We sell wiring devices to electricians and builders' merchants across North America.
We need a duplex wall outlet with built-in earth-leakage protection (a GFCI outlet) for kitchens, bathrooms and garages.

1. Two sockets for NEMA 5-15 plugs, 15 A at 125 V, 60 Hz, indoors and dry, in air up to 40 °C. Blades reach 18.3 mm behind the face, earth pins 21.4 mm.
2. It cuts hot and neutral at a leak of 4 to 6 mA, to UL 943, with at least 1 mm between opened contacts. It stays on through a power cut.
3. It protects further outlets wired onward from it. If the supply is connected to the onward terminals by mistake, a tripped unit leaves its own sockets dead.
4. The user tests and resets it by finger. Reset takes under 20 N and withstands 25 N. If the protection has failed, it refuses to reset. It checks itself, and shows a trip and the end of its life by light.
5. An object pushed into one slot must not reach live metal.
6. It takes copper wires of 14 to 10 AWG, solid or stranded. Its wire screws take 1.8 N·m, and the earth screw also a 60 N push.
7. A plug pulled out with 67 N disturbs nothing inside.
8. It fits a device box 73 x 50 mm inside and goes at most 32 mm behind the wall surface. Box screws are 83.3 mm apart and plate screws 96.8 mm, all #6-32. The wallplate's opening is 33.3 x 66.8 mm.
9. We need 2,000,000 a year. It sells on price, so cost matters a great deal.
10. We mould plastics and stamp metal. Moulds should need no side slides, and nobody should have to dress loose wires inside.

## Design

**The plug spends the depth**

I measure from the back of the body, Z towards the face. The wall surface allows 32 mm behind it, and the plug takes much of that. With the face at 38 mm, a 21.4 mm earth pin ends at 16.6. Its well has a floor 1.2 mm thick, so what lies below must stay under 15.1. The board's top is at 4.8, which leaves 10.3 mm for the trip coil and the sensing cores.

The coil is 18 mm long. Standing upright under that well, it would reach 22.8 and push the body 7.7 mm deeper, to 36.7 mm behind the wall. So it lies along the board, and the body goes 29.0 mm deep.

The rest stacks up in layers. The housing holds the board, a separator carries the live rails, the steel mounting strap lies on the separator, and the cover closes it. The strap runs between the hot and neutral jaws, 6 mm wide at the sockets, and carries the earth grips itself. Earth is therefore never switched and needs no wire inside.

**Four contacts that drop together**

Two contact pairs would cut both conductors, but the sockets would then stay joined to the onward terminals. A supply connected there by mistake would feed them after a trip. I use four pairs. Each pole has a copper arm with two tips, one for the socket rail and one for the onward terminal. When the arms drop, supply, sockets and onward wires are all apart.

The arms' own legs pass through the sensing cores and are soldered to the board. Separate wires would add joints and the hand work that the brief rules out. Each leg is 5 x 0.3 mm, so 15 A gives 10 A/mm².

A lifter raises both arms by 1.5 mm, 16.1 mm from their bends. The tips sit 12.1 and 20.1 mm from the bend, so the gaps are 1.1 and 1.9 mm. Each arm is preset 1.5° further down, so that it still presses on the lifter when open. With the root taken as rigid, the strain is 1.5 x 0.3 x 1.9 / 21.1² = 0.19 %. Soft copper would take a set, so the strip is hard-rolled C15100.

**A reset that can refuse**

Contacts held shut by a coil would drop out at every power cut. I hold them with a spring and a latch instead, and the coil only has to pull the latch away.

The reset spring has a rate of 79,000 x 0.6⁴ / (8 x 4.9³ x 8) = 1.36 N/mm. With the contacts shut it is compressed 7.6 mm and gives 10.3 N. The arms take nearly 2 N of that, so the four contacts get a little over 2 N each.

When the button is pressed, the pin lands on the latch after 0.9 mm. Another 0.7 mm pushes the lifter onto a switch that starts a real leakage test. Only if the detector fires the coil does the latch move and let the pin's head through. A dead unit stops there. A sound one goes on to the end of its 2.9 mm stroke, at about 13 N.

To trip, the coil must slide the latch under 10.3 N on two faces. At a friction of 0.2 to 0.3 that is 4.1 to 6.2 N, plus 0.4 N for the plunger's spring. The plunger travels 2.4 mm and the latch lets go after 1.3. The lifter's guide has two posts for the lifter and a third that stops the returning plunger.

**One probe, two blades**

A single sliding shutter would open for a single probe. Behind each pair of slots I put two sliders, each with a ramp under one slot and a blocker under the other. A probe moves one slider and lands on the other's blocker. Two blades move both by up to 2.8 mm, which clears the slots. One spring closes the pair.

**Pulls, pushes and torque**

A plug pull of 67 N puts 33.5 N on each rail. Two fingers of the shutter tray hold the rail down beside each jaw, at about 15 MPa in the fingers and 30 MPa where they bear on its 0.6 mm edge, and the tray bears on the cover.

At 1.8 N·m a #8-32 screw pulls about 1.8 / (0.2 x 0.00417) = 2,200 N. Plastic should not carry that, so the force closes between screw head, brass plate, wire and steel clamp. Housing and separator only keep plate and clamp from turning.

The earth lug is bent down from the strap. Standing free, it would see 60 x 6 / (9.2 x 1.2² / 6) = 163 MPa at its root, too close to yield for soft galvanised steel. Its foot therefore bears on a pad of the separator.

**Making two million**

All plastic pieces but the label, which is cut from film, are injection moulded with a straight pull. The housing is PVC, and its terminal windows are open to the rim. Separator, trays, lifter and guide are glass-filled PBT, which stays stiff when warm. Cover, buttons and sliders are flame-retardant nylon, and the light pipes are clear polycarbonate.

Strap, brass rails and terminals, arms, clamps, grips, clip and latch come from progressive dies, which asks for one thickness per piece and generous bends. The reset pin and the plunger are cold-formed with turned grooves. Springs are coiled from music wire. I buy the coil, core pair, switches, silver tips and screws.

**Putting it together**

Grips and clip are staked to the strap, and tips to arms, rails and onward terminals. The board receives switches, lifter guide, cores, supply terminals, coil, lifter, arms and the hot onward terminal, and is soldered. It drops into the housing, followed by the supply clamps and the neutral onward terminal. Separator, rails and strap go on top, then trays, light pipes, springs, sliders and buttons. The cover closes over them in a fixture, and four screws are driven from behind.

**Against the brief**

The model that follows does not yet have the 20 A path or the longer lift asked for here. These, and the program for self-check and lamps, must come before release.

1. *Plug depth:* met, with 0.3 mm left under blades and earth pins. *15 A:* heating is to be tested in air at 40 °C, also for the PVC housing, which softens from about 75 °C. The weakest stretch is the brass rail, whose 3 x 0.6 mm conduct like 0.5 mm² of copper; if it runs hot, it must become taller or of a better conducting alloy. Another weak spot is beside each arm's first rivet hole, where 0.84 mm² of copper remains and the rivet has to bridge it. *Onward wiring at 20 A:* missed; the board is laid out for 15 A. Kitchen, bathroom and garage circuits commonly carry 20 A, so the whole path from supply to onward terminals must be sized for that and heat-tested at it; more copper costs more, and stiffer arms take more of the reset spring's force: at 0.4 mm thick, (0.4 / 0.3)³ = 2.4 times as much, or over 4 N of its 10.3. A stronger spring must make that up. With the longer lift the arms' strain would reach 1.5 x 0.4 x 2.2 / 21.1² = 0.30 %, close to where hard-rolled C15100 takes a set, so their shape must be worked out too.
2. *Trip at 4 to 6 mA:* to be tested; the detector chip's constants must be checked against its data sheet before boards are ordered. *Gap of 1 mm:* missed; 1.1 mm as drawn, but the socket contacts may scatter to 0.9. The lifter must rise 1.8 mm, which leaves 1.8 x 12.1 / 16.1 - 0.2 = 1.15 mm. The present arms would then strain by 1.5 x 0.3 x 2.2 / 21.1² = 0.22 %, which leaves too little in hand against a lasting set. They must bend over a greater length, and that length, the height and the contact force are to be worked out. *Power cut:* met, by the latch.
3. *Onward outlets and reversed supply:* a tripped unit's sockets stay dead, by the four contact pairs: met. Protecting onward outlets waits for the trip and heating tests at 15 A, and for the larger path at 20.
4. *Reset force:* met as drawn, about 13 N; the stronger spring for 20 A must still keep it under 20. *25 N push:* to be tested. *Refusal:* provided for, to be tested. *Self-check and lamps:* not met yet; the circuit has a processor for them, but its program is still to be written. The supplier must confirm that the coil pulls about 7 N at low voltage and when warm, and more once the spring is stronger.
5. *Single object:* to be tested with probes. The blockers cover the slots, but for a gap of about 0.2 mm at one end of the neutral ones.
6. *Wires:* solid 10 AWG (2.6 mm) fits the clamps, which open 3.3 mm at the onward terminals and 3.5 at the supply. Stranded 10 AWG, at 2.95 mm, has 0.35 mm to spare there and in the 3.3 mm wire holes behind them; clamps opening 3.0 mm would be tight and might ask for flattening. Ends whose strands have splayed are to be tried. *Torque and push:* to be tested, the earth lug first.
7. *Plug pull:* to be tested; the calculated 15 and 30 MPa compare with about 100 at which glass-filled PBT breaks, but leave out that the rail bears off the fingers' middle, which must be added.
8. *Fit:* met. The body is 66.8 mm long, 44.6 wide over the backed-out screws and 29.0 deep, where 73, 50 and 32 are allowed. The face is 32.8 x 66 mm in an opening of 33.3 x 66.8, and the screw pitches are as asked.
9. *Cost:* not costed; tools, bought parts and assembly time must be priced before release. *Volume:* the processes suit 2,000,000 a year, but mould cavities and line rates are still to be worked out.
10. *No slides, no loose wires:* met. The price is steep shut-offs in the housing and separator moulds, and sharp inside corners in the separator.

Two straight distances between live and earthed metal are only 1.9 and 2.0 mm, and a plug's blade shortens the first. Both cross insulation, and the path around it must be checked for certification.

design.py (build123d, millimetres) builds the pieces and their assembly, and ends with product, the parts list, where each made piece names the folder of its shop programs. Its other words: bodies: what moves as one, the first standing still; joins: how the copies of a body hold; joints: a tree, each at 0 in the pose drawn; stops: copies that meet at the end of a range; loops: pins that close a linkage; followers: pushed along until they touch; springs: their two ends; order: each copy with the way it comes from, and how far; show: about six seconds of the product at work; stands: false if it is held, hung or bolted down; mounted: what a wall, door or bench holds; comes_out: pulls right out; along: threaded on before the wire is fixed; limbs: a latch, tab or flap that bends as part of its piece; yearly: how many are made in a year; spec: the ratings, loads, sizes and flows of such a product. Part 1 of 2:

FILE: design.py
"""Duplex GFCI receptacle, 15 A 125 V, self-testing and tamper-resistant, as shipped: tripped.

Pieces are drawn lying on their back: X across, Y along the strap, Z from the back of the housing to the face.
"""
from math import atan, cos, degrees, radians, sin, tan

from build123d import *


DRAFT = 0.5
CUT = Mode.SUBTRACT
SIDES = (1, -1)  # hot, neutral

# Body
BODY_X, BODY_Y = 21.3, 33.4  # half width, half length
FACE_X, FACE_Y = 16.4, 33  # raised face, for a decorator wallplate's opening of 33.3 x 66.8
FACE_Z, SHOULDER_Z, FLANGE_Z, SEAM_Z, RIM_Z = 38, 30.2, 28.9, 23.3, 20.8
CEILING_Z, DECK_Z, FLOOR_Z = 36.5, 19.6, 1.4  # inside of the face, underside of the separator, inside of the back
RECESS_X, STEP_Z = 17.8, 4.4  # terminal recesses, back of the corner blocks
SCREW_X, SCREW_Y, SCREW_SEAT_Z = 18.2, 30.2, 6.4  # housing screws, in the middle of the cover's corner bosses
SCREW_D, SCREW_L, SCREW_HEAD = 2, 22, 3.5
COVER_OUTLINE = [(BODY_X, BODY_Y, 1), (BODY_X, 28.5), (RECESS_X, 25.5), (RECESS_X, 16), (BODY_X, 13.6)]
HOUSING_OUTLINE = [(BODY_X, BODY_Y, 1), (BODY_X, 26.3), (RECESS_X, 25.2), (RECESS_X, 13.7), (BODY_X, 9.6)]
LABEL_L, LABEL_W, LABEL_T, LABEL_Z = 25, 19, 0.1, 15.8

# Sockets, NEMA 5-15R
SOCKETS_Y = (25.4, -17.3)
SLOT_X, SLOT_W, HOT_L, NEUTRAL_L, LEAD_IN = 6.35, 2.1, 7, 8.7, 0.7
EARTH_D, EARTH_DROP = 5.2, 11.9
EARTHS_Y = [y - EARTH_DROP for y in SOCKETS_Y]
WELL_Z, EARTH_WELL_Z = 18.8, 16.3  # room for blades of 18.3 and a pin of 21.4
WELL_X, SEAT_X, BLOCK_X = 3.25, 2.85, 10.7  # half widths of a jaw's well, of its seat and of a socket's block

# Buttons and lamps
BAND_Y, BAND_Z, BAND_FLOOR, BAND_TOP = 2.1, 36.9, 5, 7.2  # the band's middle, floor and half widths
BAND_UNDER_Z, COLLAR_Z, BUTTON_Z = 35.4, 34.2, 33.1
BUTTON_Y, BUTTON_PLAY = 4.6, 0.15
RESET_X, RESET_TOP = (-5.25, 7.35), 38.6
TEST_X, TEST_TOP = (-15, -5.45), 37.7
PIPE_X, PIPE_W, PIPES_Y = 12.6, 2, (BAND_Y + 1.8, BAND_Y - 1.8)
STEM_X, TOWER_Z, TEST_STROKE = -11.3, 29.5, 1.2

# Strap
STRAP_T, STRAP_X, STRAP_END, SPINE_X = 1.2, 9.3, 53.2, 3
STRAP_Z = SHOULDER_Z - STRAP_T
BOX_SCREW_Y, PLATE_SCREW_Y = 83.3 / 2, 96.8 / 2  # NEMA WD 6 yoke
NO6, NO8, PITCH = 3.5, 4.17, 0.794  # #6-32 and #8-32 UNC
EAR_X, EAR_HOLE_X, EAR_HOLE_Y, EAR_HOLE_D = 16.4, 12.7, 48.2, 4.8
BOX_SLOT_L, BOX_SLOT_W, COLLAR_H = 8, 4.2, 0.6
BEAD_Y, BEAD_L, BEAD_W, BEAD_H = 33.2, 3.6, 2.4, 0.6
SCORES = [(s * 4.3, e * 49.7, 3.2, -s * e * 61) for s in SIDES for e in SIDES]  # x, y, length, angle; none between slot and collar
SCORE_W, MARK_DEPTH = 0.4, 0.2
CLIP_T, CLIP_Y, CLIP_W, CLIP_PEG_X = 0.4, -37.6, 3.6, 6.4
GRIP_T, GRIP_X, GRIP_PEG_X, GRIP_PEG_Y = 0.3, 5.8, 2, 4.9
PEG_D, PEG_H = 2, 0.6 * STRAP_T
PEGS = [(s * CLIP_PEG_X, CLIP_Y, 2.25, CLIP_T) for s in SIDES] + [(s * GRIP_PEG_X, y + GRIP_PEG_Y, 2.5, GRIP_T) for s in SIDES for y in EARTHS_Y]  # x, y, head, grip

# Earth lug, sunk into the lower end so that screw and wire stay inside a NEMA OS 1 device box, 73 long
LUG_X, LUG_Y, LUG_Z = -10.4, -30, 23.6  # the seat of its screw
LUG_W, LUG_FOOT_Z, LUG_SILL_Z, LUG_COLLAR = 9.2, 17, 18.6, 1.2
NICHE_X, NICHE_Y = (LUG_X - LUG_W / 2 - 0.15, LUG_X + LUG_W / 2 + 0.15), LUG_Y + STRAP_T + 0.1  # its sides and its back

# Terminals, for 14 to 10 AWG
TERMINAL_X, TERMINAL_Y, TERMINAL_Z, TERMINAL_T = 16.5, 19.5, 13, 0.8
PLATE_Y, PLATE_FOOT_Z, PLATE_HOLE = 6.4, 6.5, 4.5
WINDOW_Y, SILL_Z, LINTEL_Z = 5.6, 7.2, 19.3
WIRE_X, WIRE_Y, WIRE_HOLE, WIRE_GAP = 14.1, 3.8, 3.3, 3.5
RIDGE_H = 0.2
RIDGES = [(TERMINAL_Y + s * 4.2, 8 + 2.45 * k, 2, 0.8) for s in SIDES for k in range(4)] + [(TERMINAL_Y + 0.3, 18, 1.6, 0.8)]  # y, z and sizes
CLAMP_T, CLAMP_L, CLAMP_W, CLAMP_COLLAR = 2.5, 10.6, 10.2, 0.6
TERMINAL_SCREW_L, EARTH_SCREW_L, STAKE_D = 7.9, 6.35, 4.7
CLAMP_X, HEAD_X = TERMINAL_X - TERMINAL_T, TERMINAL_X + WIRE_GAP
LINE_PIN_X, LINE_PIN_W, SENSE_PIN_W = 10.3, 4, 1.6

# Board, contacts and latch
BOARD_Z, BOARD_T = 3.6, 1.2
BOARD_TOP, PIN_END_Z = BOARD_Z + BOARD_T, BOARD_Z - 1
BOARD_OUTLINE = [(12, 29.6, 1), (12, 11.3, 1), (17, 11.3), (19.4, 8.7)]
PROCESSOR, THYRISTOR, DETECTOR, RELIEF = (-14.4, 1.5), (-7.4, 19), (-7.6, -8.1), 0.4  # the tallest parts under the board, and the floor's recesses for them
CORE_Y, CORE_D, CORE_BORE, CORE_PINS = -21.5, 16.5, 7.6, [(1.8 * (k - 2.5), -14.4) for k in range(6)]
COIL_Y, COIL_L, COIL_Z, POLE_Y, COIL_PINS = 11, 18, 9.2, 25, [(s * 4, 27.6) for s in SIDES]
ARM_T, ARM_X, ARM_W, ARM_Z, ARM_BEND_Y, ARM_PRESET = 0.3, 5.9, 5.4, 15.5, -14, 1.5
LEG_X, LEG_W, ROOT_X = 2, 5, 5.3
TIP_D, TIP_H, TIP_SHANK, TIP_L, TIP_DOME, TIP_HOLE = 5, 1.5, 2.5, 2, 10, 2.6
FACE_TIP_Y, LOAD_TIP_Y = BAND_Y - 4, BAND_Y + 4
FIXED_Z = ARM_Z + ARM_T + 2 * TIP_H  # underside of the pieces that carry the fixed tips
RAIL_T, RAIL_X, RAIL_Z, RAIL_TOP, JAW_W, RAIL_END = 0.6, 8.75, 21.6, 24.6, 6.4, 4.4
FOOT_Y = (FACE_TIP_Y - 4, FACE_TIP_Y + ARM_W / 2)  # the rail's foot
LIFT, TRIP_STROKE, RELEASE, RESET_STROKE = 1.5, 2.4, 1.3, BUTTON_Z - SHOULDER_Z  # the latch lets go after RELEASE of its stroke
ARM_DROP = degrees(atan(LIFT / (BAND_Y - ARM_BEND_Y)))
LATCH_T, LATCH_X, LATCH_Z, LATCH_NOSE, LATCH_HEEL = 0.6, 2.8, 11.4, -6, 6.3
PIN_D, PIN_Z, PIN_HEAD, PIN_GROOVE, NECK_D = 3.2, 12.9, 0.8, 2, 1.8
STUD_D, STUD_Z, PIN_TOP = 2, 31.5, 36.7  # the pin's end in the button
PLUNGER_D, PLUNGER_HEAD, PLUNGER_GROOVE, TAIL_D, TAIL_Y = 4, 1, LATCH_T + 0.3, 2.4, 19
PLUNGER_Y = BAND_Y + LATCH_HEEL - PLUNGER_GROOVE - PLUNGER_HEAD
LIFTER_Z, LIFTER_END, SPRING_SEAT_Z = 12.2, LATCH_NOSE - 1.2, 25
GUIDE_W, POST_D, POST_HOLE, DOWEL_D, STOP_TAPER = 3.4, 2.4, 2.6, 1.5, 3
POSTS = [(ARM_X, BAND_Y), (-ARM_X, BAND_Y), (0, PLUNGER_Y - POST_D / 2)]  # two guide the lifter, the third stops the plunger
RESET_SWITCH_Y, SWITCH_H, SWITCH_TRAVEL, SWITCH_PUSH = BAND_Y - 4.9, 5, 1.2, 0.7  # both switches make at 0.3

# Shutters
TRAY_Z, TRAY_X, TRAY_Y = 31.9, 10.7, 5.5  # floor and half sizes inside
SLIDER_BACK, RAMP_X, BLOCKER_X, BLOCKER_T, SHUTTER_STROKE = 4.1, 8.1, 4.85, 1.1, 2.8
GATE_W, GATE_Y = 1.2, 4.2  # the gate under a slider's bar

# Springs: wire, outside diameter, active coils, free length, fitted length
RESET_SPRING = (0.6, 5.5, 8, 19, RESET_TOP - 1.4 - SPRING_SEAT_Z)
TEST_SPRING = (0.35, 4.2, 5, 11, TEST_TOP - 1.2 - TOWER_Z)
SHUTTER_SPRING = (0.3, 4, 5, 10.5, 2 * SLIDER_BACK)
PLUNGER_SPRING = (0.25, 3.6, 8, 8, POLE_Y - TAIL_Y)


def outline(corners, plane=Plane.XY):
    """A face through corners (u, v) or (u, v, radius)."""
    points, ends, arcs = [Vector(c[:2]) for c in corners], [], []
    for corner, before, here, after in zip(corners, points[-1:] + points, points, points[1:] + points):
        into, out = (here - before).normalized(), (after - here).normalized()
        back = corner[2] * tan(radians(into.get_angle(out)) / 2) if corner[2:] else 0
        ends.append((here - into * back, here + out * back))
        arcs += [Edge.make_tangent_arc(ends[-1][0], into, ends[-1][1])] if back else []
    shape = Face(Wire(arcs + [Edge.make_line(a[1], b[0]) for a, b in zip(ends, ends[1:] + ends)]))
    return plane * (shape if shape.normal_at().Z > 0 else -shape)


def flipped(corners, u=1, v=1):
    return [(u * c[0], v * c[1], *c[2:]) for c in corners]


def both_sides(half):
    return half + flipped(half, u=-1)[::-1]


def all_round(quarter):
    return both_sides(quarter + flipped(quarter, v=-1)[::-1])


def bent(path, t, r):
    """Corners of the section of a strip, t thick, whose middle follows path with an inside radius r."""
    ways = [(Vector(b) - Vector(a)).normalized() for a, b in zip(path, path[1:])]
    edges = {1: [], -1: []}
    for point, a, b in zip(path, ways[:1] + ways, ways + ways[-1:]):
        mitre, turn = Vector(-a.Y - b.Y, a.X + b.X) / (1 + a.dot(b)), a.cross(b).Z
        for side, edge in edges.items():
            corner = tuple(Vector(point) + mitre * side * t / 2)[:2]
            edge.append(corner if abs(turn) < 1e-9 else (*corner, r if turn * side > 0 else r + t))
    return edges[1] + edges[-1][::-1]


def prism(corners, z0, z1, mode=Mode.ADD, draft=0, plane=Plane.XY):
    """Extrudes corners from z0 to z1 over the plane, narrowing by draft."""
    body = Solid.extrude(outline(corners, plane.offset(z0)), plane.z_dir * (z1 - z0))
    if draft:
        walls = [f for f in body.faces() if abs(f.normal_at().dot(plane.z_dir)) < 0.5]
        body = body.draft(walls, plane.offset(z0), draft if z1 > z0 else -draft)
    add(body, mode=mode)


def along_x(corners, x0, x1, mode=Mode.ADD):
    """Extrudes corners (y, z) from x0 to x1."""
    prism(corners, x0, x1, mode, plane=Plane.YZ)


def along_y(corners, y0, y1, mode=Mode.ADD):
    """Extrudes corners (x, z) from y0 to y1."""
    prism(corners, -y0, -y1, mode, plane=Plane.XZ)


def span(middle, half):
    return middle - half, middle + half


def rect(xs, ys, *r):
    return [(xs[0], ys[0], *r), (xs[1], ys[0], *r), (xs[1], ys[1], *r), (xs[0], ys[1], *r)]


def block(xs, ys, z0, z1, mode=Mode.ADD, draft=0):
    prism(rect(xs, ys), z0, z1, mode, draft)


def boss(x, y, d, z0, z1, mode=Mode.ADD, draft=0):
    """A round boss or hole from z0 to z1, narrowing by draft."""
    axis, h = Plane((x, y, z0), z_dir=(0, 0, z1 - z0)), abs(z1 - z0)
    add(Solid.make_cone(d / 2, d / 2 - h * tan(radians(draft)), h, axis) if draft else Solid.make_cylinder(d / 2, h, axis), mode=mode)


def flank_x(z):
    return BODY_X - (FLANGE_Z - z) * tan(radians(DRAFT))


def earth_hole(y, more=0, *corner):
    """D-shaped, for the round and the U-shaped earth pin of NEMA 5-15P."""
    r = EARTH_D / 2 + more
    return both_sides([(r, y - r, *corner), (r, y + r, r - 0.1)])


def mouth(corners):
    """A socket's hole through the face, with its lead-in."""
    prism(corners(LEAD_IN), FACE_Z, FACE_Z - LEAD_IN, CUT, 45)
    prism(corners(0), FACE_Z, CEILING_Z, CUT)


def make_cover():
    window_x, window_y = (TEST_X[0] - BUTTON_PLAY, RESET_X[1] + BUTTON_PLAY), span(BAND_Y, BUTTON_Y + BUTTON_PLAY)
    with BuildPart() as cover:
        prism(all_round([(FACE_X, FACE_Y, 2)]), SHOULDER_Z, FACE_Z, draft=DRAFT)
        band = [(BAND_Y - BAND_TOP, FACE_Z), (BAND_Y - BAND_FLOOR, BAND_Z), (BAND_Y + BAND_FLOOR, BAND_Z), (BAND_Y + BAND_TOP, FACE_Z)]
        along_x(band, -BODY_X, BODY_X, CUT)
        fillet([e for e in cover.edges() if abs(e.center().X) < 1 and abs(e.center().Y) < 10], 1.2)
        fillet([e for e in cover.edges() if e.bounding_box().min.Z > BAND_Z - 0.1 and (abs(e.center().X) > 1 or abs(e.center().Y) > 30)], 0.9)
        prism(all_round([(BODY_X, BODY_Y, 1)]), FLANGE_Z, SHOULDER_Z)
        shoulder = cover.faces().filter_by(Plane.XY).filter_by_position(Axis.Z, SHOULDER_Z - 0.1, SHOULDER_Z + 0.1)[0]
        chamfer(shoulder.outer_wire().edges(), 0.3)
        prism(all_round(COVER_OUTLINE), FLANGE_Z, SEAM_Z, draft=DRAFT)
        # Hollow, with a thicker band and a collar that guides and stops the buttons
        prism(all_round([(-NICHE_X[0], 31.95), (-NICHE_X[0], 27.1), (15.3, 26.1)]), SEAM_Z, CEILING_Z, CUT, DRAFT)
        prism(all_round([(17.5, 27.1), (16.4, 26.1), (16.4, 15.2), (19.8, 12.8)]), SEAM_Z, FLANGE_Z, CUT, DRAFT)
        block(span(0, 15.5), span(BAND_Y, BAND_TOP - 0.6), BAND_UNDER_Z, CEILING_Z)
        block((-15.5, window_x[1] + 1.1), span(BAND_Y, BUTTON_Y + 1.3), COLLAR_Z, BAND_UNDER_Z)
        block(window_x, window_y, COLLAR_Z, BAND_Z, CUT)
        for y in PIPES_Y:
            prism(rect(span(PIPE_X, PIPE_W / 2 + 0.1), span(y, PIPE_W / 2 + 0.1), 0.5), BAND_UNDER_Z, BAND_Z, CUT)
        for y, earth_y in zip(SOCKETS_Y, EARTHS_Y):
            for x, length in (SLOT_X, HOT_L), (-SLOT_X, NEUTRAL_L):
                mouth(lambda e: rect(span(x, SLOT_W / 2 + e), span(y, length / 2 + e)))
            mouth(lambda e: earth_hole(earth_y, e))
            block(span(0, 3.2), span(y, 3.2), FACE_Z, FACE_Z - 0.25, CUT)  # square field between the slots
        # Notches for the strap, its bead and its earth lug
        block(span(0, STRAP_X + 0.2), (31, 34), SEAM_Z, SHOULDER_Z, CUT, DRAFT)
        block(span(0, BEAD_W / 2 + BEAD_H + 0.1), (31, 34), SHOULDER_Z, SHOULDER_Z + BEAD_H + 0.1, CUT)
        block((NICHE_X[0], STRAP_X + 0.2), (-34, -31), SEAM_Z, SHOULDER_Z, CUT, DRAFT)
        for s in SIDES:
            block((s * 5, s * 7.8), (FOOT_Y[0] + 0.2, FOOT_Y[0] + 1.6), CEILING_Z, FIXED_Z + RAIL_T, draft=DRAFT)  # backs the rail's contact
            for e in SIDES:
                boss(s * SCREW_X, e * SCREW_Y, 0.8 * SCREW_D, SEAM_Z, FLANGE_Z + 0.2, CUT)
    return cover.part


SEPARATOR_POCKET = [(12.3, 30.8), (12.3, 23.8), (15.4, 23.8), (15.4, 11.8), (18.6, 8.5)]

def make_separator():
    """Only its rim and the lintels over the terminals are outside."""
    with BuildPart() as deck:
        prism(all_round(COVER_OUTLINE), FLANGE_Z, RIM_Z, draft=DRAFT)
        split(bisect_by=Plane.XY.offset(SEAM_Z), keep=Keep.BOTTOM)
        prism(all_round(SEPARATOR_POCKET), SEAM_Z, RIM_Z, CUT)
        prism(all_round([(13.45, 31.95), (13.45, 24.95), (16.6, 24.95), (16.6, 12.3), (19.75, 8.9)]), RIM_Z, DECK_Z)  # spigot in the housing
        for y in SOCKETS_Y:  # blocks that carry strap and shutters, with a well for each jaw
            block(span(0, BLOCK_X), span(y, 5.7), RIM_Z, STRAP_Z, draft=DRAFT)
            along_y(both_sides([(10.2, DECK_Z), (10.2, WELL_Z), (9, WELL_Z - 1.2)]), *span(y, 5.6))  # bevelled, for the open clamps
            block(span(0, 2.05), span(y, 4.5), WELL_Z - 1.2, STRAP_Z - 1.2, CUT, DRAFT)
            boss(0, y, PEG_D, STRAP_Z, TRAY_Z - 0.2)
            for s in SIDES:
                block(span(s * SLOT_X, WELL_X), span(y, RAIL_END + 0.15), STRAP_Z, RIM_Z, CUT, DRAFT)
                block(span(s * SLOT_X, SEAT_X), span(y, RAIL_END), RIM_Z, WELL_Z, CUT)
        for s in SIDES:
            block((s * 8, s * (SLOT_X + WELL_X)), SOCKETS_Y, STRAP_Z, RIM_Z, CUT, DRAFT)  # channel for the rail
        for y in EARTHS_Y:
            block(span(0, 3.7), (max(y - 3.7, -31.9), y + 3.7), DECK_Z, EARTH_WELL_Z - 1.2, draft=DRAFT)
            block(span(0, 2.7), span(y, 2.8), SEAM_Z, EARTH_WELL_Z, CUT, DRAFT)
        boss(0, BAND_Y, 5.7, RIM_Z, SPRING_SEAT_Z, draft=DRAFT)
        boss(0, BAND_Y, PIN_D + 0.3, DECK_Z, SPRING_SEAT_Z, CUT)
        boss(STEM_X, BAND_Y, 4.3, RIM_Z, TOWER_Z, draft=DRAFT)
        boss(STEM_X, BAND_Y, 2.6, DECK_Z, TOWER_Z, CUT)
        block(span(PIPE_X, PIPE_W / 2 + 1.4), span(BAND_Y, 3.8), RIM_Z, SEAM_Z, draft=DRAFT)  # sockets that key the light pipes
        for y in PIPES_Y:
            block(span(PIPE_X, PIPE_W / 2 + 0.55), span(y, PIPE_W / 2 + 0.05), RIM_Z, SEAM_Z, CUT)
            block(span(PIPE_X, PIPE_W / 2 + 0.1), span(y, PIPE_W / 2 + 0.05), DECK_Z, RIM_Z, CUT)
        for s in SIDES:
            block(span(0, 2), span(BAND_Y + s * 4.8, 0.5), RIM_Z, STRAP_Z, draft=DRAFT)  # backs the strap where it stops the reset button
            boss(s * ARM_X, LOAD_TIP_Y, 5.4, RIM_Z, RIM_Z + 0.5)  # closed pocket for the load tip's tail
            boss(s * ARM_X, LOAD_TIP_Y, 4.1, DECK_Z, DECK_Z + 0.7, CUT)
            block(span(0, STRAP_X), (s * 32.05, s * 33.3), SEAM_Z, STRAP_Z, draft=DRAFT)  # fills the cover's notch
            block((s * 3, s * 9.15), (FOOT_Y[0] - 0.15, FOOT_Y[1] + 0.15), DECK_Z, RIM_Z, CUT)  # window for its contact
            block((s * 3.4, s * 5), span(CORE_Y, 1.3), WELL_Z - 1.2, ARM_Z + ARM_T)  # holds the arm's root
            block((s * 15, s * (TERMINAL_X + 0.1)), span(-TERMINAL_Y, PLATE_HOLE / 2 - 0.05), DECK_Z, TERMINAL_Z + CLAMP_W / 2 + 0.4)  # tongue in the line terminal's slot
            block((s * CLAMP_X, s * TERMINAL_X), span(-TERMINAL_Y, PLATE_HOLE / 2 - 0.15), TERMINAL_Z + CLAMP_W / 2 + 0.4, TERMINAL_Z + 2.3)
            for e in SIDES:
                block((s * (TERMINAL_X + 0.1), s * (RECESS_X - 0.1)), span(e * TERMINAL_Y, WINDOW_Y - 0.15), RIM_Z, LINTEL_Z)
                boss(s * SCREW_X, e * SCREW_Y, SCREW_D + 0.3, RIM_Z, SEAM_Z, CUT)
                far = TERMINAL_Y + WINDOW_Y
                block((s * 10.1, s * 12.2), (e * far, e * (far + 1.4)), DECK_Z, TERMINAL_Z - 4, draft=DRAFT)  # keeps the open clamp from turning
        # Niche whose back and sides take the push and the torque on the earth lug
        block((LUG_X, NICHE_X[1] + 1.3), (-32.5, NICHE_Y + 1.3), RIM_Z, STRAP_Z - STRAP_T, draft=DRAFT)
        block((-13.4, -3.5), (NICHE_Y, NICHE_Y + 1.3), DECK_Z, LUG_FOOT_Z, draft=DRAFT)
        block(NICHE_X, (-34, NICHE_Y), STRAP_Z, DECK_Z, CUT, DRAFT)
        seat = LUG_Y + STRAP_T
        along_x([(NICHE_Y + 0.2, LUG_FOOT_Z), (seat, LUG_FOOT_Z), (seat, DECK_Z), (NICHE_Y + 0.2, RIM_Z)], *span(LUG_X, 2.5))  # pad on which its foot bears
        block(span(LUG_X, (NO8 + STRAP_T) / 2 + 0.2), (LUG_Y, LUG_Y + EARTH_SCREW_L + 0.5), STRAP_Z, RIM_Z, CUT, DRAFT)
    return deck.part

def make_housing():
    wall_x, near, far = TERMINAL_X + 0.2, *span(TERMINAL_Y, WINDOW_Y)
    room = [(13.6, 32.1), (13.6, 26.8), (12.4, 26.8), (12.4, far), (wall_x, far), (wall_x, near), (12.4, near), (12.4, 11.7), (17.4, 11.7), (19.9, 9)]
    with BuildPart() as housing:
        prism(all_round(HOUSING_OUTLINE), FLANGE_Z, 0, draft=DRAFT)
        split(bisect_by=Plane.XY.offset(RIM_Z), keep=Keep.BOTTOM)
        # Room with a ledge for the board, a seat for the separator and a sump for the board's parts
        prism(all_round(room), RIM_Z, BOARD_Z, CUT, DRAFT)
        prism(all_round([room[0], (13.6, far), (wall_x, far), (wall_x, 12.4), room[-1]]), RIM_Z, DECK_Z, CUT, DRAFT)
        prism(all_round([(11.2, 30.8), (11.2, 10.4), (16.4, 10.4), (18.6, 8.2)]), BOARD_Z, FLOOR_Z, CUT)
        for (x, y), (half_x, half_y) in (PROCESSOR, (2.6, 5)), (THYRISTOR, (3.7, 2.4)), (DETECTOR, (2.2, 1.6)):
            prism(rect(span(x, half_x), span(y, half_y), 0.6), FLOOR_Z, FLOOR_Z - RELIEF, CUT)
        # Channel for the earth wire, and a window and a slot for the lug
        block((-14.5, NICHE_X[1]), (-32.5, LUG_Y + 0.05), FLOOR_Z, LUG_SILL_Z, draft=DRAFT)
        block(span(LUG_X, 3.4), (-34, LUG_Y - 1.2), 0, RIM_Z, CUT, DRAFT)
        block(NICHE_X, (-34, NICHE_Y), RIM_Z, LUG_SILL_Z, CUT, DRAFT)
        block(NICHE_X, (LUG_Y - 0.1, NICHE_Y), LUG_SILL_Z, LUG_FOOT_Z - 0.2, CUT)
        for s in SIDES:
            boss(s * ARM_X, BAND_Y, DOWEL_D, FLOOR_Z, FLOOR_Z + 1.5, draft=8)  # finds the lifter's guide
            block((s * 17, s * (RECESS_X + 0.3)), span(TERMINAL_Y, WIRE_Y - 1.7), SILL_Z, 0, draft=DRAFT)  # land between the load wires
            for e in SIDES:
                y = e * TERMINAL_Y
                block((s * 16, s * 22), span(y, WINDOW_Y), RIM_Z, SILL_Z, CUT, DRAFT)
                block((s * (wall_x - 1.15), s * wall_x), span(y, PLATE_Y + 0.2), RIM_Z, PLATE_FOOT_Z, CUT, DRAFT)
                prism(flipped([(15, 35), (15, 26.3), (17.4, 26.3), (17.4, 24), (23, 24), (23, 35)], s, e), 0, STEP_Z, CUT, DRAFT)
                boss(s * SCREW_X, e * SCREW_Y, SCREW_HEAD + 0.3, STEP_Z, SCREW_SEAT_Z, CUT)
                boss(s * SCREW_X, e * SCREW_Y, SCREW_D + 0.3, SCREW_SEAT_Z, RIM_Z, CUT)
                boss(s * SCREW_X, e * SCREW_Y, SCREW_HEAD + 0.3, RIM_Z, SCREW_SEAT_Z + 2, CUT, DRAFT)  # cores the corner out
                for k in SIDES:  # holes for wires from behind
                    boss(s * WIRE_X, y + k * WIRE_Y, WIRE_HOLE, 0, BOARD_Z, CUT)
                    block((s * 12.6, s * 19), span(y + k * WIRE_Y, 1.7), 0, 1.5, CUT)
            block((s * 12.6, s * 19), span(-TERMINAL_Y, WIRE_Y), 0, 1.5, CUT)
    return housing.part


def button_cap(xs, top, roof):
    """A hollow cap with a bevelled top, and two flanges that the cover stops."""
    with BuildPart() as cap:
        block(xs, span(0, BUTTON_Y), BUTTON_Z, top, draft=DRAFT)
        crown = cap.faces().sort_by(Axis.Z)[-1]
        chamfer(crown.edges(), 0.8, 0.35, reference=crown)
        block((xs[0] + 0.5, xs[1] - 0.5), span(0, BUTTON_Y + 1), BUTTON_Z, COLLAR_Z)
        block((xs[0] + 1.1, xs[1] - 1.1), span(0, BUTTON_Y - 1.1), BUTTON_Z, top - roof, CUT, DRAFT)
    return cap.part


def make_reset_button():
    with BuildPart() as button:
        add(button_cap(RESET_X, RESET_TOP, 1.4))
        boss(0, 0, 4.1, RESET_TOP - 1.4, STUD_Z, draft=DRAFT)  # holds the pin and centres the spring
        boss(0, 0, STUD_D - 0.08, STUD_Z, PIN_TOP + 0.3, CUT)
    return button.part


def make_test_button():
    with BuildPart() as button:
        add(button_cap(TEST_X, TEST_TOP, 1.2))
        boss(STEM_X, 0, 3.3, TEST_TOP - 1.2, TOWER_Z + TEST_STROKE, draft=DRAFT)  # stop and stem
        boss(STEM_X, 0, 2.4, TOWER_Z + TEST_STROKE, BOARD_TOP + SWITCH_H + TEST_STROKE - SWITCH_PUSH, draft=DRAFT)
    return button.part


def make_light_pipe():
    with BuildPart() as pipe:
        prism(all_round([(PIPE_W / 2, PIPE_W / 2, 0.4)]), BOARD_TOP + 1.4, BAND_Z + 0.2)
        chamfer(pipe.faces().sort_by(Axis.Z)[-1].edges(), 0.2)
        block(span(0, PIPE_W / 2 + 0.5), span(0, PIPE_W / 2), RIM_Z, BAND_UNDER_Z)  # trapped between separator and cover
    return pipe.part


def make_shutter_tray():
    """Guides and stops two sliders behind a pair of slots"""
    with BuildPart() as tray:
        block(span(0, TRAY_X + 1), span(0, TRAY_Y + 0.85), TRAY_Z - 1, CEILING_Z, draft=DRAFT)
        block(span(0, TRAY_X + 0.04), span(0, TRAY_Y + 0.04), CEILING_Z, TRAY_Z, CUT, DRAFT)
        boss(0, 0, PEG_D + 0.15, TRAY_Z - 1, TRAY_Z, CUT)
        for s in SIDES:
            block(span(s * SLOT_X, SLOT_W / 2), span(0, 4.4), TRAY_Z - 1, TRAY_Z, CUT)
            block(span(0, 1), span(s * 2.65, 0.5), TRAY_Z, TRAY_Z + 2.8)  # guides the spring
            run = span(0, (SHUTTER_STROKE + GATE_W) / 2 + 0.6)
            block(run, (s * (GATE_Y - 0.3), s * (TRAY_Y + 0.04)), CEILING_Z, TRAY_Z - 1, CUT, DRAFT)  # the vestige of the slider's gate runs free in it
            block((s * (BLOCK_X - 1), s * BLOCK_X), span(0, RAIL_END), TRAY_Z - 1, STRAP_Z)  # foot
            block((s * 3.2, s * 4.1), span(0, RAIL_END), TRAY_Z - 1, STRAP_Z - 1.6, draft=DRAFT)  # dips into the well, and parts the jaw from the strap
            for e in SIDES:  # fingers that hold the rail down on both sides of its jaw, against the plug's pull
                ys = e * (JAW_W / 2 + 0.2), e * RAIL_END
                block((s * 7.8, s * 9.8), ys, TRAY_Z - 1, STRAP_Z)
                block((s * 7.8, s * (RAIL_X + 0.35)), ys, STRAP_Z, RAIL_TOP, draft=DRAFT)
    return tray.part


def make_shutter_slider():
    """A ramp under one slot, and a blocker under the other slider's ramp."""
    top, end, side = CEILING_Z - 0.2, TRAY_X - SHUTTER_STROKE, TRAY_Y - 0.15
    with BuildPart() as slider:
        block((-RAMP_X, -SLIDER_BACK), (-4.1, side), TRAY_Z, top, draft=DRAFT)
        along_y([(-RAMP_X, TRAY_Z + 1.8), (SLOT_W / 2 + 0.1 - SLOT_X, top), (-RAMP_X, top)], -5, side, CUT)
        block((-RAMP_X, 0.15 - BLOCKER_X), (-5, side), TRAY_Z, TRAY_Z + BLOCKER_T + 0.2, CUT)
        block((-TRAY_X, end), (side - 1.05, side), TRAY_Z, top, draft=DRAFT)
        block((BLOCKER_X, end), (-4.1, side - 0.5), TRAY_Z, TRAY_Z + BLOCKER_T, draft=DRAFT)  # lies on both edges of the tray's slot
    return slider.part


def make_lifter_guide():
    """Pressed into the board from below, so that the trip mechanism is whole before the board goes in"""
    r = GUIDE_W / 2
    with BuildPart() as guide:
        prism(both_sides([(ARM_X + r, BAND_Y - r, 1), (ARM_X + r, BAND_Y + r, 1), (r, BAND_Y + r, 0.5), (r, POSTS[2][1] + r, 1)]), BOARD_Z, FLOOR_Z)
        for x, y in POSTS:
            boss(x, y, POST_HOLE + 0.08, BOARD_Z, BOARD_TOP - 0.2)
            if x:
                boss(x, y, POST_D, BOARD_Z, LIFTER_Z - SWITCH_PUSH - 1.3, draft=DRAFT)
            else:  # the returning plunger strikes this one, so it tapers from its seat without a step
                boss(x, y, POST_HOLE + 0.08, BOARD_TOP - 0.2, COIL_Z, draft=STOP_TAPER)
            boss(x, y, DOWEL_D + 0.1, FLOOR_Z, BOARD_Z - 0.4, CUT)
        chamfer([e for e in guide.edges() if e.center().Z > BOARD_TOP - 0.3 and e.is_closed and e.radius > POST_HOLE / 2 and abs(e.arc_center.X) > 1], 0.1)
        chamfer([e for e in guide.edges() if e.center().Z > COIL_Z - 0.1], 0.4)
    return guide.part


def make_lifter():
    """Rides on two posts, carries the latch, and raises and aligns both arms"""
    tunnel, bottom, bridge = LATCH_X + 0.15, LATCH_Z - 1.2, LATCH_Z + LATCH_T + 1.3
    with BuildPart() as lifter:
        block(span(0, tunnel + 1), (LIFTER_END, 4.2), bottom, LIFTER_Z)
        block(span(0, tunnel), (LIFTER_END + 1, 4.2), LATCH_Z - 0.1, LIFTER_Z, CUT)
        block(span(0, tunnel), span(0, 2.8), bottom, LIFTER_Z, CUT)
        block(span(0, tunnel + 1), span(0, 2.7), LATCH_Z + LATCH_T + 0.1, bridge)  # bridge that the latch lifts
        for s in SIDES:
            boss(s * ARM_X, 0, 4.4, LIFTER_Z, BOARD_TOP + SWITCH_PUSH, draft=DRAFT)
            boss(s * ARM_X, 0, POST_D + 0.3, BOARD_TOP, LIFTER_Z - 1, CUT)
            along_x(both_sides([(1, LIFTER_Z), (1, ARM_Z - LIFT, 0.9)]), s * 2, s * (ARM_X + ARM_W / 2 + 0.5))  # ridge under the arm
            for e in SIDES:  # cheeks that hold it in line while it is soldered
                cheek = [(0.15, LIFTER_Z), (0.15, ARM_Z - 0.9), (0.45, ARM_Z - 0.4), (1.05, ARM_Z - 0.4), (1.05, LIFTER_Z)]
                along_y([(s * ARM_X + e * (ARM_W / 2 + x), z) for x, z in cheek], -1, 1)
        boss(0, 0, 5.4, bridge, DECK_Z - LIFT - 0.5, draft=DRAFT)  # guides the pin and parts it from the arms
        boss(0, 0, PIN_D + 0.3, LATCH_Z, DECK_Z, CUT)
        boss(0, RESET_SWITCH_Y - BAND_Y, 2, bottom, BOARD_TOP + SWITCH_H)
    return lifter.part


def strap_end(notch):
    """One ear and half the neck; the slot between them ends in a stripping notch."""
    return [(3.9, 51.9, 0.6), (5.2, STRAP_END, 0.6), (15, STRAP_END, 0.6), (EAR_X, 51.8, 0.6), (EAR_X, 44.2, 0.6), (14.9, 42.7, 0.6),
            (8.4 + notch, 42.7, 0.6), (5.1 + notch, 48.7, 1.2), (5.4, 48.4, 1), (5.4, 46.6, 0.6)]

def make_strap(staked=True):
    notch_x, (clip_far, clip_near) = STRAP_X - CLIP_T - 0.25, span(CLIP_Y, CLIP_W / 2 + 0.2)
    (outer, inner), root_y = span(LUG_X, LUG_W / 2), LUG_Y - STRAP_T
    spine = [(STRAP_X, 40, 0.6), (STRAP_X, 31, 0.6), (SPINE_X, 31, 0.6), (SPINE_X, 20.2, 0.6), (5.3, 17.9, 0.6), (5.3, -3, 0.6), (SPINE_X, -5.5, 0.6), (SPINE_X, -22.5, 0.6)]
    shoulder = [(STRAP_X, -28.8, 0.6)]
    lug_root = [(4.6, -24.1, 0.6), (4.6, root_y - 1.2, 0.55), (-inner, root_y - 1.2, 0.55), (-inner, root_y), (-outer, root_y), (-outer, -33.3, 0.6),
                (10.2, -33.3, 0.4), (10.2, -34.4, 0.4), (STRAP_X, -34.4, 0.4)]
    neck = [(STRAP_X, clip_near), (notch_x, clip_near), (notch_x, clip_far), (STRAP_X, clip_far), (STRAP_X, -40.3)]
    hot, neutral = (strap_end(notch) + spine + side + neck + flipped(strap_end(notch), v=-1)[::-1] for notch, side in ((2.3, shoulder), (2.8, lug_root)))  # 14 and 12 AWG
    with BuildPart() as strap:
        prism(hot + flipped(neutral, u=-1)[::-1], STRAP_Z, SHOULDER_Z)
        for e in SIDES:
            boss(0, e * PLATE_SCREW_Y, NO6 + STRAP_T, SHOULDER_Z, SHOULDER_Z + COLLAR_H)
        fillet([e for e in strap.edges().filter_by(GeomType.CIRCLE) if abs(e.radius - (NO6 + STRAP_T) / 2) < 0.01], 0.28)
        with BuildSketch(Plane.XY.offset(STRAP_Z)):
            with GridLocations(2 * EAR_HOLE_X, 2 * EAR_HOLE_Y, 2, 2):
                Circle(EAR_HOLE_D / 2)
            with GridLocations(0, 2 * PLATE_SCREW_Y, 1, 2):
                Circle(NO6 / 2)
            with Locations((0, BOX_SCREW_Y), (0, (BOX_SLOT_W - NO6) / 2 - BOX_SCREW_Y)):  # the clip holds the lower screw against its slot's edge
                SlotOverall(BOX_SLOT_L, BOX_SLOT_W)
            with Locations((0, -35.3)):
                RectangleRounded(3.8, 1.6, 0.3)
            for y in EARTHS_Y:
                add(outline(earth_hole(y, 0, 0.5)))
            with Locations(*[(0, y) for y in SOCKETS_Y]):
                Circle(PEG_D / 2 + 0.05)
            with Locations((0, BAND_Y)):
                Circle(RESET_SPRING[1] / 2 + 0.35)
        extrude(amount=STRAP_T + COLLAR_H, mode=CUT)
        with BuildSketch(Plane.XY.offset(SHOULDER_Z)):  # scores at which the ears break off
            for x, y, length, angle in SCORES:
                with Locations((x, y)):
                    Rectangle(length, SCORE_W, rotation=angle)
        extrude(amount=-MARK_DEPTH, mode=CUT)
        for z, mode in (SHOULDER_Z, Mode.ADD), (STRAP_Z, CUT):  # stiffening bead
            prism(rect(span(0, BEAD_W / 2 + BEAD_H), span(BEAD_Y, BEAD_L / 2 + BEAD_H), 1 + BEAD_H), z, z + BEAD_H, mode, 45)
        for x, y, head, t in PEGS:  # half-sheared, and staked over the clip and the earth grips
            boss(x, y, PEG_D, STRAP_Z, STRAP_Z + PEG_H, CUT)
            boss(x, y, PEG_D, SHOULDER_Z, SHOULDER_Z + (t if staked else PEG_H))
            if staked:
                boss(x, y, head, SHOULDER_Z + t, SHOULDER_Z + t + (PEG_H - t) * (PEG_D / head) ** 2)
        # Earth lug, bent at its full width
        mid_y, mid_z = LUG_Y + STRAP_T / 2, STRAP_Z + STRAP_T / 2
        along_x(bent([(root_y - 0.2, mid_z), (mid_y, mid_z), (mid_y, LUG_Z)], STRAP_T, STRAP_T), outer, inner)
        along_y([(outer, LUG_Z), (outer, LUG_FOOT_Z, 0.6), (inner, LUG_FOOT_Z, 0.6), (inner, LUG_Z)], LUG_Y, LUG_Y + STRAP_T)
        with Locations(Location((LUG_X, LUG_Y, LUG_Z), (-90, 0, 0))):
            boss(0, 0, NO8 + STRAP_T, 0, STRAP_T + LUG_COLLAR)
            boss(0, 0, NO8, 0, STRAP_T + LUG_COLLAR, CUT)
    return strap.part


def make_ground_clip():
    """Its edge presses into the thread of the lower mounting screw, which earths the box."""
    x, z, edge = STRAP_X - CLIP_T / 2, SHOULDER_Z + CLIP_T / 2, NO6 / 2 - 0.3 - BOX_SCREW_Y - CLIP_Y
    with BuildPart() as clip:
        along_y(bent([(-x, STRAP_Z), (-x, z), (x, z), (x, STRAP_Z)], CLIP_T, CLIP_T), *span(0, CLIP_W / 2))
        prism(both_sides([(7.3, 2.7, 1.5), (8.3, CLIP_W / 2), (8.3, -CLIP_W / 2), (CLIP_PEG_X, -3.3, 2), (4.4, edge, 1.5)]), SHOULDER_Z, SHOULDER_Z + CLIP_T)
        for s in SIDES:
            boss(s * CLIP_PEG_X, 0, PEG_D + 0.05, SHOULDER_Z, SHOULDER_Z + CLIP_T, CUT)
    return clip.part


def make_earth_grip():
    """Two leaves that close to 4.25 on the 4.75 earth pin."""
    leaf = [(GRIP_X, SHOULDER_Z + GRIP_T / 2), (GRIP_X, 32.2), (2, 35), (2.9, 36.3)]
    with BuildPart() as grip:
        along_y(bent(flipped(leaf, u=-1)[::-1] + leaf, GRIP_T, 2 * GRIP_T), *span(0, 2.2))
        prism(both_sides([(3.8, 0), (3.8, GRIP_PEG_Y + 1.8, 1.6)]), SHOULDER_Z, SHOULDER_Z + GRIP_T)
        prism(earth_hole(0, 0.1), SHOULDER_Z, SHOULDER_Z + GRIP_T, CUT)
        for s in SIDES:
            boss(s * GRIP_PEG_X, GRIP_PEG_Y, PEG_D + 0.05, SHOULDER_Z, SHOULDER_Z + GRIP_T, CUT)
    return grip.part


def make_hot_rail():
    """A bar on edge with two jaws, which close to 0.7 on the 1.5 blade, and a foot for the fixed tip"""
    leaf = [(RAIL_X - SLOT_X, WELL_Z + RAIL_T / 2), (RAIL_X - SLOT_X, RAIL_TOP + 0.6), (0.4, 27.6), (1.3, 28.7)]
    jaw = [(SLOT_X + x, z) for x, z in flipped(leaf, u=-1)[::-1] + leaf]
    foot = [(RAIL_X, RAIL_TOP), (RAIL_X, FIXED_Z + RAIL_T / 2), (ARM_X - ARM_W / 2, FIXED_Z + RAIL_T / 2)]
    with BuildPart() as rail:
        block(span(RAIL_X, RAIL_T / 2), (SOCKETS_Y[0] + RAIL_END, SOCKETS_Y[1] - RAIL_END), RAIL_Z, RAIL_TOP)
        for y in SOCKETS_Y:
            along_y(bent(jaw, RAIL_T, RAIL_T), *span(y, JAW_W / 2))
        along_y(bent(foot, RAIL_T, RAIL_T), *FOOT_Y)
        x, y = ARM_X - ARM_W / 2, FOOT_Y[1]
        prism([(x, y - 1.8), (x + 1.8, y), (x, y)], FIXED_Z, FIXED_Z + RAIL_T, CUT)  # keeps its distance from the pin
        boss(ARM_X, FACE_TIP_Y, TIP_HOLE, FIXED_Z, FIXED_Z + RAIL_T, CUT)
    return rail.part


def make_neutral_rail():
    return make_hot_rail().mirror(Plane.YZ)


def arm_tip(side, y):
    """The seat of a moving tip on the open arm."""
    return Location((side * ARM_X, ARM_BEND_Y, ARM_Z + ARM_T / 2), (-ARM_DROP, 0, 0)) * Pos(0, y - ARM_BEND_Y, ARM_T / 2)


def make_hot_arm():
    """Its leg runs through the cores, and its blade is sprung open. The bend lies a quarter of the way from the root to the lifter,
    so the flexed blade arrives level, rocks on the ridge and shares the lifter's force between its tips"""
    z, reach, (back, front) = ARM_Z + ARM_T / 2, LOAD_TIP_Y + ARM_W / 2 - ARM_BEND_Y, span(CORE_Y, LEG_W / 2)
    end = (ARM_BEND_Y + reach * cos(radians(ARM_DROP)), z - reach * sin(radians(ARM_DROP)))
    root, blade = span(ROOT_X, LEG_W / 2), span(ARM_X, ARM_W / 2)
    with BuildPart() as arm:
        along_x(bent([(back, z), (ARM_BEND_Y, z), end], ARM_T, 4 * ARM_T), root[0], blade[1])
        # The root is set inward, clear of the line terminal's clamp, which would bypass the cores
        prism([(root[1], back), (blade[1], back), (blade[1], -7), (root[1], -10)], LIFTER_Z, FIXED_Z, CUT)
        prism([(root[0], -10), (blade[0], -7), (blade[0], 10), (root[0], 10)], LIFTER_Z, FIXED_Z, CUT)
        along_y(bent([(ROOT_X, z), (LEG_X, z), (LEG_X, PIN_END_Z)], ARM_T, 2 * ARM_T), back, front)
        with Locations(arm_tip(1, FACE_TIP_Y), arm_tip(1, LOAD_TIP_Y)):
            Cylinder(TIP_HOLE / 2, 2, mode=CUT)
    return arm.part

def make_neutral_arm():
    return make_hot_arm().mirror(Plane.YZ)


def solder_tail(width, y):
    """A terminal's foot, raised so that its bend clears the slot's edge, and its pin in the board"""
    x, z = TERMINAL_X - TERMINAL_T / 2, BOARD_TOP + 0.25 + TERMINAL_T / 2
    along_y(bent([(x, SILL_Z), (x, z), (LINE_PIN_X, z), (LINE_PIN_X, PIN_END_Z)], TERMINAL_T, 0.65), *span(y, width / 2))


def load_terminal():
    inner, mid, z, (near, far) = TERMINAL_X - TERMINAL_T, TERMINAL_X - TERMINAL_T / 2, FIXED_Z + TERMINAL_T / 2, span(TERMINAL_Y, PLATE_Y)
    root, knee_z = (14.1, 17), 17
    pad_x, pad_y = span(ARM_X, ARM_W / 2), span(LOAD_TIP_Y, ARM_W / 2)
    with BuildPart() as terminal:
        along_x([(near, PLATE_FOOT_Z, 0.5), (far, PLATE_FOOT_Z, 0.5), (far, DECK_Z, 0.5), (root[1] + 0.8, DECK_Z), (root[1] + 0.8, knee_z), (near, knee_z)], inner, TERMINAL_X)
        # Arm to the fixed tip
        along_y(bent([(mid, knee_z), (mid, z), (13, z)], TERMINAL_T, TERMINAL_T), *root)
        prism([(13, root[0]), (11.8, root[0], 0.6), (pad_x[1], pad_y[1], 0.6), (pad_x[1], pad_y[0], 0.6), (pad_x[0], pad_y[0], 2.5), (pad_x[0], pad_y[1], 0.6),
               (9.8, root[1], 0.6), (13, root[1])], FIXED_Z, FIXED_Z + TERMINAL_T)
        boss(ARM_X, LOAD_TIP_Y, TIP_HOLE, FIXED_Z, FIXED_Z + TERMINAL_T, CUT)
        with Locations(Location((inner, TERMINAL_Y, TERMINAL_Z), (0, 90, 0))):
            boss(0, 0, PLATE_HOLE, 0, TERMINAL_T, CUT)
        for y, z, width, height in RIDGES:  # embossed; they bite into a wire that is looped under the head
            for x, mode in (TERMINAL_X, Mode.ADD), (inner, CUT):
                prism(rect(span(y, width / 2 + RIDGE_H), span(z, height / 2 + RIDGE_H)), x, x + RIDGE_H, mode, 45, Plane.YZ)
    return terminal.part


def make_hot_load_terminal():
    """Its pin tells the board whether the contacts are shut."""
    with BuildPart() as terminal:
        add(load_terminal())
        solder_tail(SENSE_PIN_W, TERMINAL_Y)
    return terminal.part


def make_neutral_load_terminal():
    return load_terminal().mirror(Plane.YZ)


def make_line_terminal():
    half = [(PLATE_Y, PLATE_FOOT_Z + 0.4, 0.5), (PLATE_Y, DECK_Z, 0.5), (PLATE_HOLE / 2, DECK_Z, 0.5), (PLATE_HOLE / 2, TERMINAL_Z - PLATE_HOLE / 2, 2.2)]
    with BuildPart() as terminal:
        along_x(both_sides(half), TERMINAL_X - TERMINAL_T, TERMINAL_X)
        solder_tail(LINE_PIN_W, 0)
    return terminal.part


def make_wire_clamp():
    """The terminal screw's nut, which pinches wires against the back of the plate"""
    with BuildPart() as clamp:
        prism(all_round([(CLAMP_W / 2, CLAMP_L / 2, 0.8)]), 0, CLAMP_T)
        boss(0, 0, NO8 + CLAMP_T, CLAMP_T, CLAMP_T + CLAMP_COLLAR)
        boss(0, 0, NO8, 0, CLAMP_T + CLAMP_COLLAR, CUT)
    return clamp.part


def make_latch():
    """At rest the narrow end of its keyhole lies under the pin; its fork stands in the plunger's groove"""
    y, z, eye, gap = LATCH_HEEL - LATCH_T / 2, LATCH_Z + LATCH_T / 2, PIN_D + 0.6, NECK_D + 0.2
    near, far = -RELEASE - (eye - PIN_D) / 2, -TRIP_STROKE - 0.1
    with BuildPart() as latch:
        along_x(bent([(LATCH_NOSE, z), (y, z), (y, 6.4)], LATCH_T, 1.5 * LATCH_T), -LATCH_X, LATCH_X)
        with BuildSketch():
            SlotCenterPoint((0, (near + far) / 2), (0, near), eye)
            SlotCenterPoint((0, near / 2), (0, 0), gap)
            with Locations((0, LATCH_HEEL)):
                Rectangle(gap, 2)
        extrude(amount=LIFTER_Z, mode=CUT)
        prism(rect(span(0, 1.8), span(LATCH_HEEL, 2), 0.4), LATCH_Z - 1.3, LIFTER_Z, CUT)  # room for the plunger's head
    return latch.part


def make_reset_pin():
    """The latch catches in its groove; its shank runs in separator and lifter, so it can't follow the latch"""
    with BuildPart() as pin:
        boss(0, 0, PIN_D, 0, PIN_HEAD)
        boss(0, 0, NECK_D, PIN_HEAD, PIN_HEAD + PIN_GROOVE)
        boss(0, 0, PIN_D, PIN_HEAD + PIN_GROOVE, STUD_Z - PIN_Z)
        boss(0, 0, STUD_D, STUD_Z - PIN_Z, PIN_TOP - PIN_Z)
        chamfer([pin.edges().filter_by(GeomType.CIRCLE).sort_by(Axis.Z)[k] for k in (0, -1)], 0.2)
    return pin.part


def make_plunger():
    """The coil draws it in, and it takes the latch along"""
    with BuildPart() as plunger:
        boss(0, 0, PLUNGER_D, 0, PLUNGER_HEAD)
        boss(0, 0, NECK_D, 0, TAIL_Y - PLUNGER_Y)
        boss(0, 0, PLUNGER_D, PLUNGER_HEAD + PLUNGER_GROOVE, TAIL_Y - PLUNGER_Y)
        boss(0, 0, TAIL_D, TAIL_Y - PLUNGER_Y, POLE_Y - TRIP_STROKE - PLUNGER_Y)  # centres the spring and meets the pole
        chamfer([plunger.edges().filter_by(GeomType.CIRCLE).sort_by(Axis.Z)[k] for k in (0, -1)], 0.2)
    return plunger.part


def coil_spring(wire, outer, coils, free, fitted):
    with BuildPart() as spring:
        boss(0, 0, outer, 0, fitted)
        boss(0, 0, outer - 2 * wire, 0, fitted, CUT)
    return spring.part


def make_reset_spring():
    return coil_spring(*RESET_SPRING)


def make_test_spring():
    return coil_spring(*TEST_SPRING)


def make_shutter_spring():
    return coil_spring(*SHUTTER_SPRING)


def make_plunger_spring():
    return coil_spring(*PLUNGER_SPRING)


BOARD_SLOTS = [  # x, y, width, length: the line terminals, the arms, the hot load terminal
    *[(s * LINE_PIN_X, -TERMINAL_Y, TERMINAL_T + 0.3, LINE_PIN_W + 1) for s in SIDES],
    *[(s * LEG_X, CORE_Y, ARM_T + 0.4, LEG_W + 0.6) for s in SIDES],
    (LINE_PIN_X, TERMINAL_Y, TERMINAL_T + 0.3, SENSE_PIN_W + 1)]
PIN_HOLE = 0.9


def make_board():
    with BuildPart() as board:
        with BuildSketch():
            add(outline(all_round(BOARD_OUTLINE)))
            with Locations(*CORE_PINS, *COIL_PINS):
                Circle(PIN_HOLE / 2, mode=CUT)
            with Locations(*POSTS):
                Circle(POST_HOLE / 2, mode=CUT)
            for x, y, width, length in BOARD_SLOTS:
                with Locations((x, y)):
                    SlotOverall(length, width, rotation=90, mode=CUT)
        extrude(amount=BOARD_T)
    return board.part


def make_label():
    with BuildPart() as label:
        with BuildSketch():
            RectangleRounded(LABEL_L, LABEL_W, 3)
        extrude(amount=LABEL_T)
    return label.part


# Bought parts

def make_sensing_cores():
    """Differential and grounded-neutral cores in one cup, with a wall between the conductors"""
    with BuildPart() as cup:
        boss(0, CORE_Y, CORE_D, BOARD_TOP, ARM_Z - 1.3)
        block(span(0, 5), span(CORE_Y, LEG_W / 2), BOARD_TOP, ARM_Z)
        boss(0, CORE_Y, CORE_BORE, BOARD_TOP, ARM_Z, CUT)
        block(span(0, 0.6), span(CORE_Y, CORE_BORE / 2), BOARD_TOP, ARM_Z + 1.5)
        block(span(0, 5.5), span(CORE_PINS[0][1] - 0.6, 1.4), BOARD_TOP, BOARD_TOP + 1.5)
        for x, y in CORE_PINS:
            boss(x, y, PIN_HOLE - 0.3, BOARD_TOP, PIN_END_Z)
    return cup.part


def make_trip_coil():
    """Winding and steel frame with its pole"""
    with BuildPart() as coil:
        block(span(0, 5.5), (COIL_Y, COIL_Y + COIL_L), BOARD_TOP, EARTH_WELL_Z - 1.2)
        block(span(0, 5.5), (COIL_Y + 1.8, COIL_Y + COIL_L - 1.8), BOARD_TOP, EARTH_WELL_Z - 2.2, CUT)
        for x, y in COIL_PINS:
            boss(x, y, PIN_HOLE - 0.3, BOARD_TOP, PIN_END_Z)
        with Locations(Location((0, COIL_Y, COIL_Z), (-90, 0, 0))):
            boss(0, 0, 8.6, 0, COIL_L)
            boss(0, 0, PLUNGER_D + 0.2, 0, POLE_Y - COIL_Y, CUT)
    return coil.part


def make_switch_body():
    """Push switch, 6 x 6"""
    with BuildPart() as body:
        block(span(0, 3), span(0, 3), 0, 3.5)
        boss(0, 0, 3.7, 2.7 - SWITCH_TRAVEL, 3.5, CUT)
        for s in SIDES:
            block(span(s * 2.25, 0.35), span(0, 4.5), 0, 0.3)
    return body.part


def make_switch_button():
    with BuildPart() as button:
        boss(0, 0, 3.5, 2.7, SWITCH_H)
    return button.part


def make_tip(grip):
    """A contact rivet as set in a strip of this thickness"""
    tail_r, tail_z = 1.5 * TIP_SHANK / 2, -grip - (TIP_L - grip) / 1.5**2
    with BuildPart() as tip:
        with BuildSketch(Plane.XZ):
            with BuildLine():
                rim = (TIP_D / 2, TIP_H - TIP_D**2 / 8 / TIP_DOME)
                Polyline((0, TIP_H), (0, tail_z), (tail_r, tail_z), (tail_r, -grip), (TIP_SHANK / 2, -grip), (TIP_SHANK / 2, 0), (TIP_D / 2, 0), rim)
                TangentArc((0, TIP_H), rim, tangent=(1, 0))
            make_face()
        revolve(axis=Axis.Z)
    return tip.part


def combination_screw(d, length, crown):
    """A head with a slot and a cross recess; crown runs from its rim to its middle."""
    top = crown[-1][1]
    with BuildPart() as screw:
        with BuildSketch(Plane.XZ):
            add(outline([(0, -length), (d / 2 - 0.4, -length), (d / 2, 0.4 - length), (d / 2, 0), *crown]))
        revolve(axis=Axis.Z)
        block(span(0, 5), span(0, 0.6), top - 1.2, top, CUT)
        along_x(both_sides([(0.7, 0.4), (2.2, top)]), -0.5, 0.5, CUT)
        along_y(both_sides([(0.7, 0.4), (2.2, top)]), -0.5, 0.5, CUT)
        prism([(1.7, 0), (0, 1.7), (-1.7, 0), (0, -1.7)], top, 0.4, CUT, 15)
    return screw.part
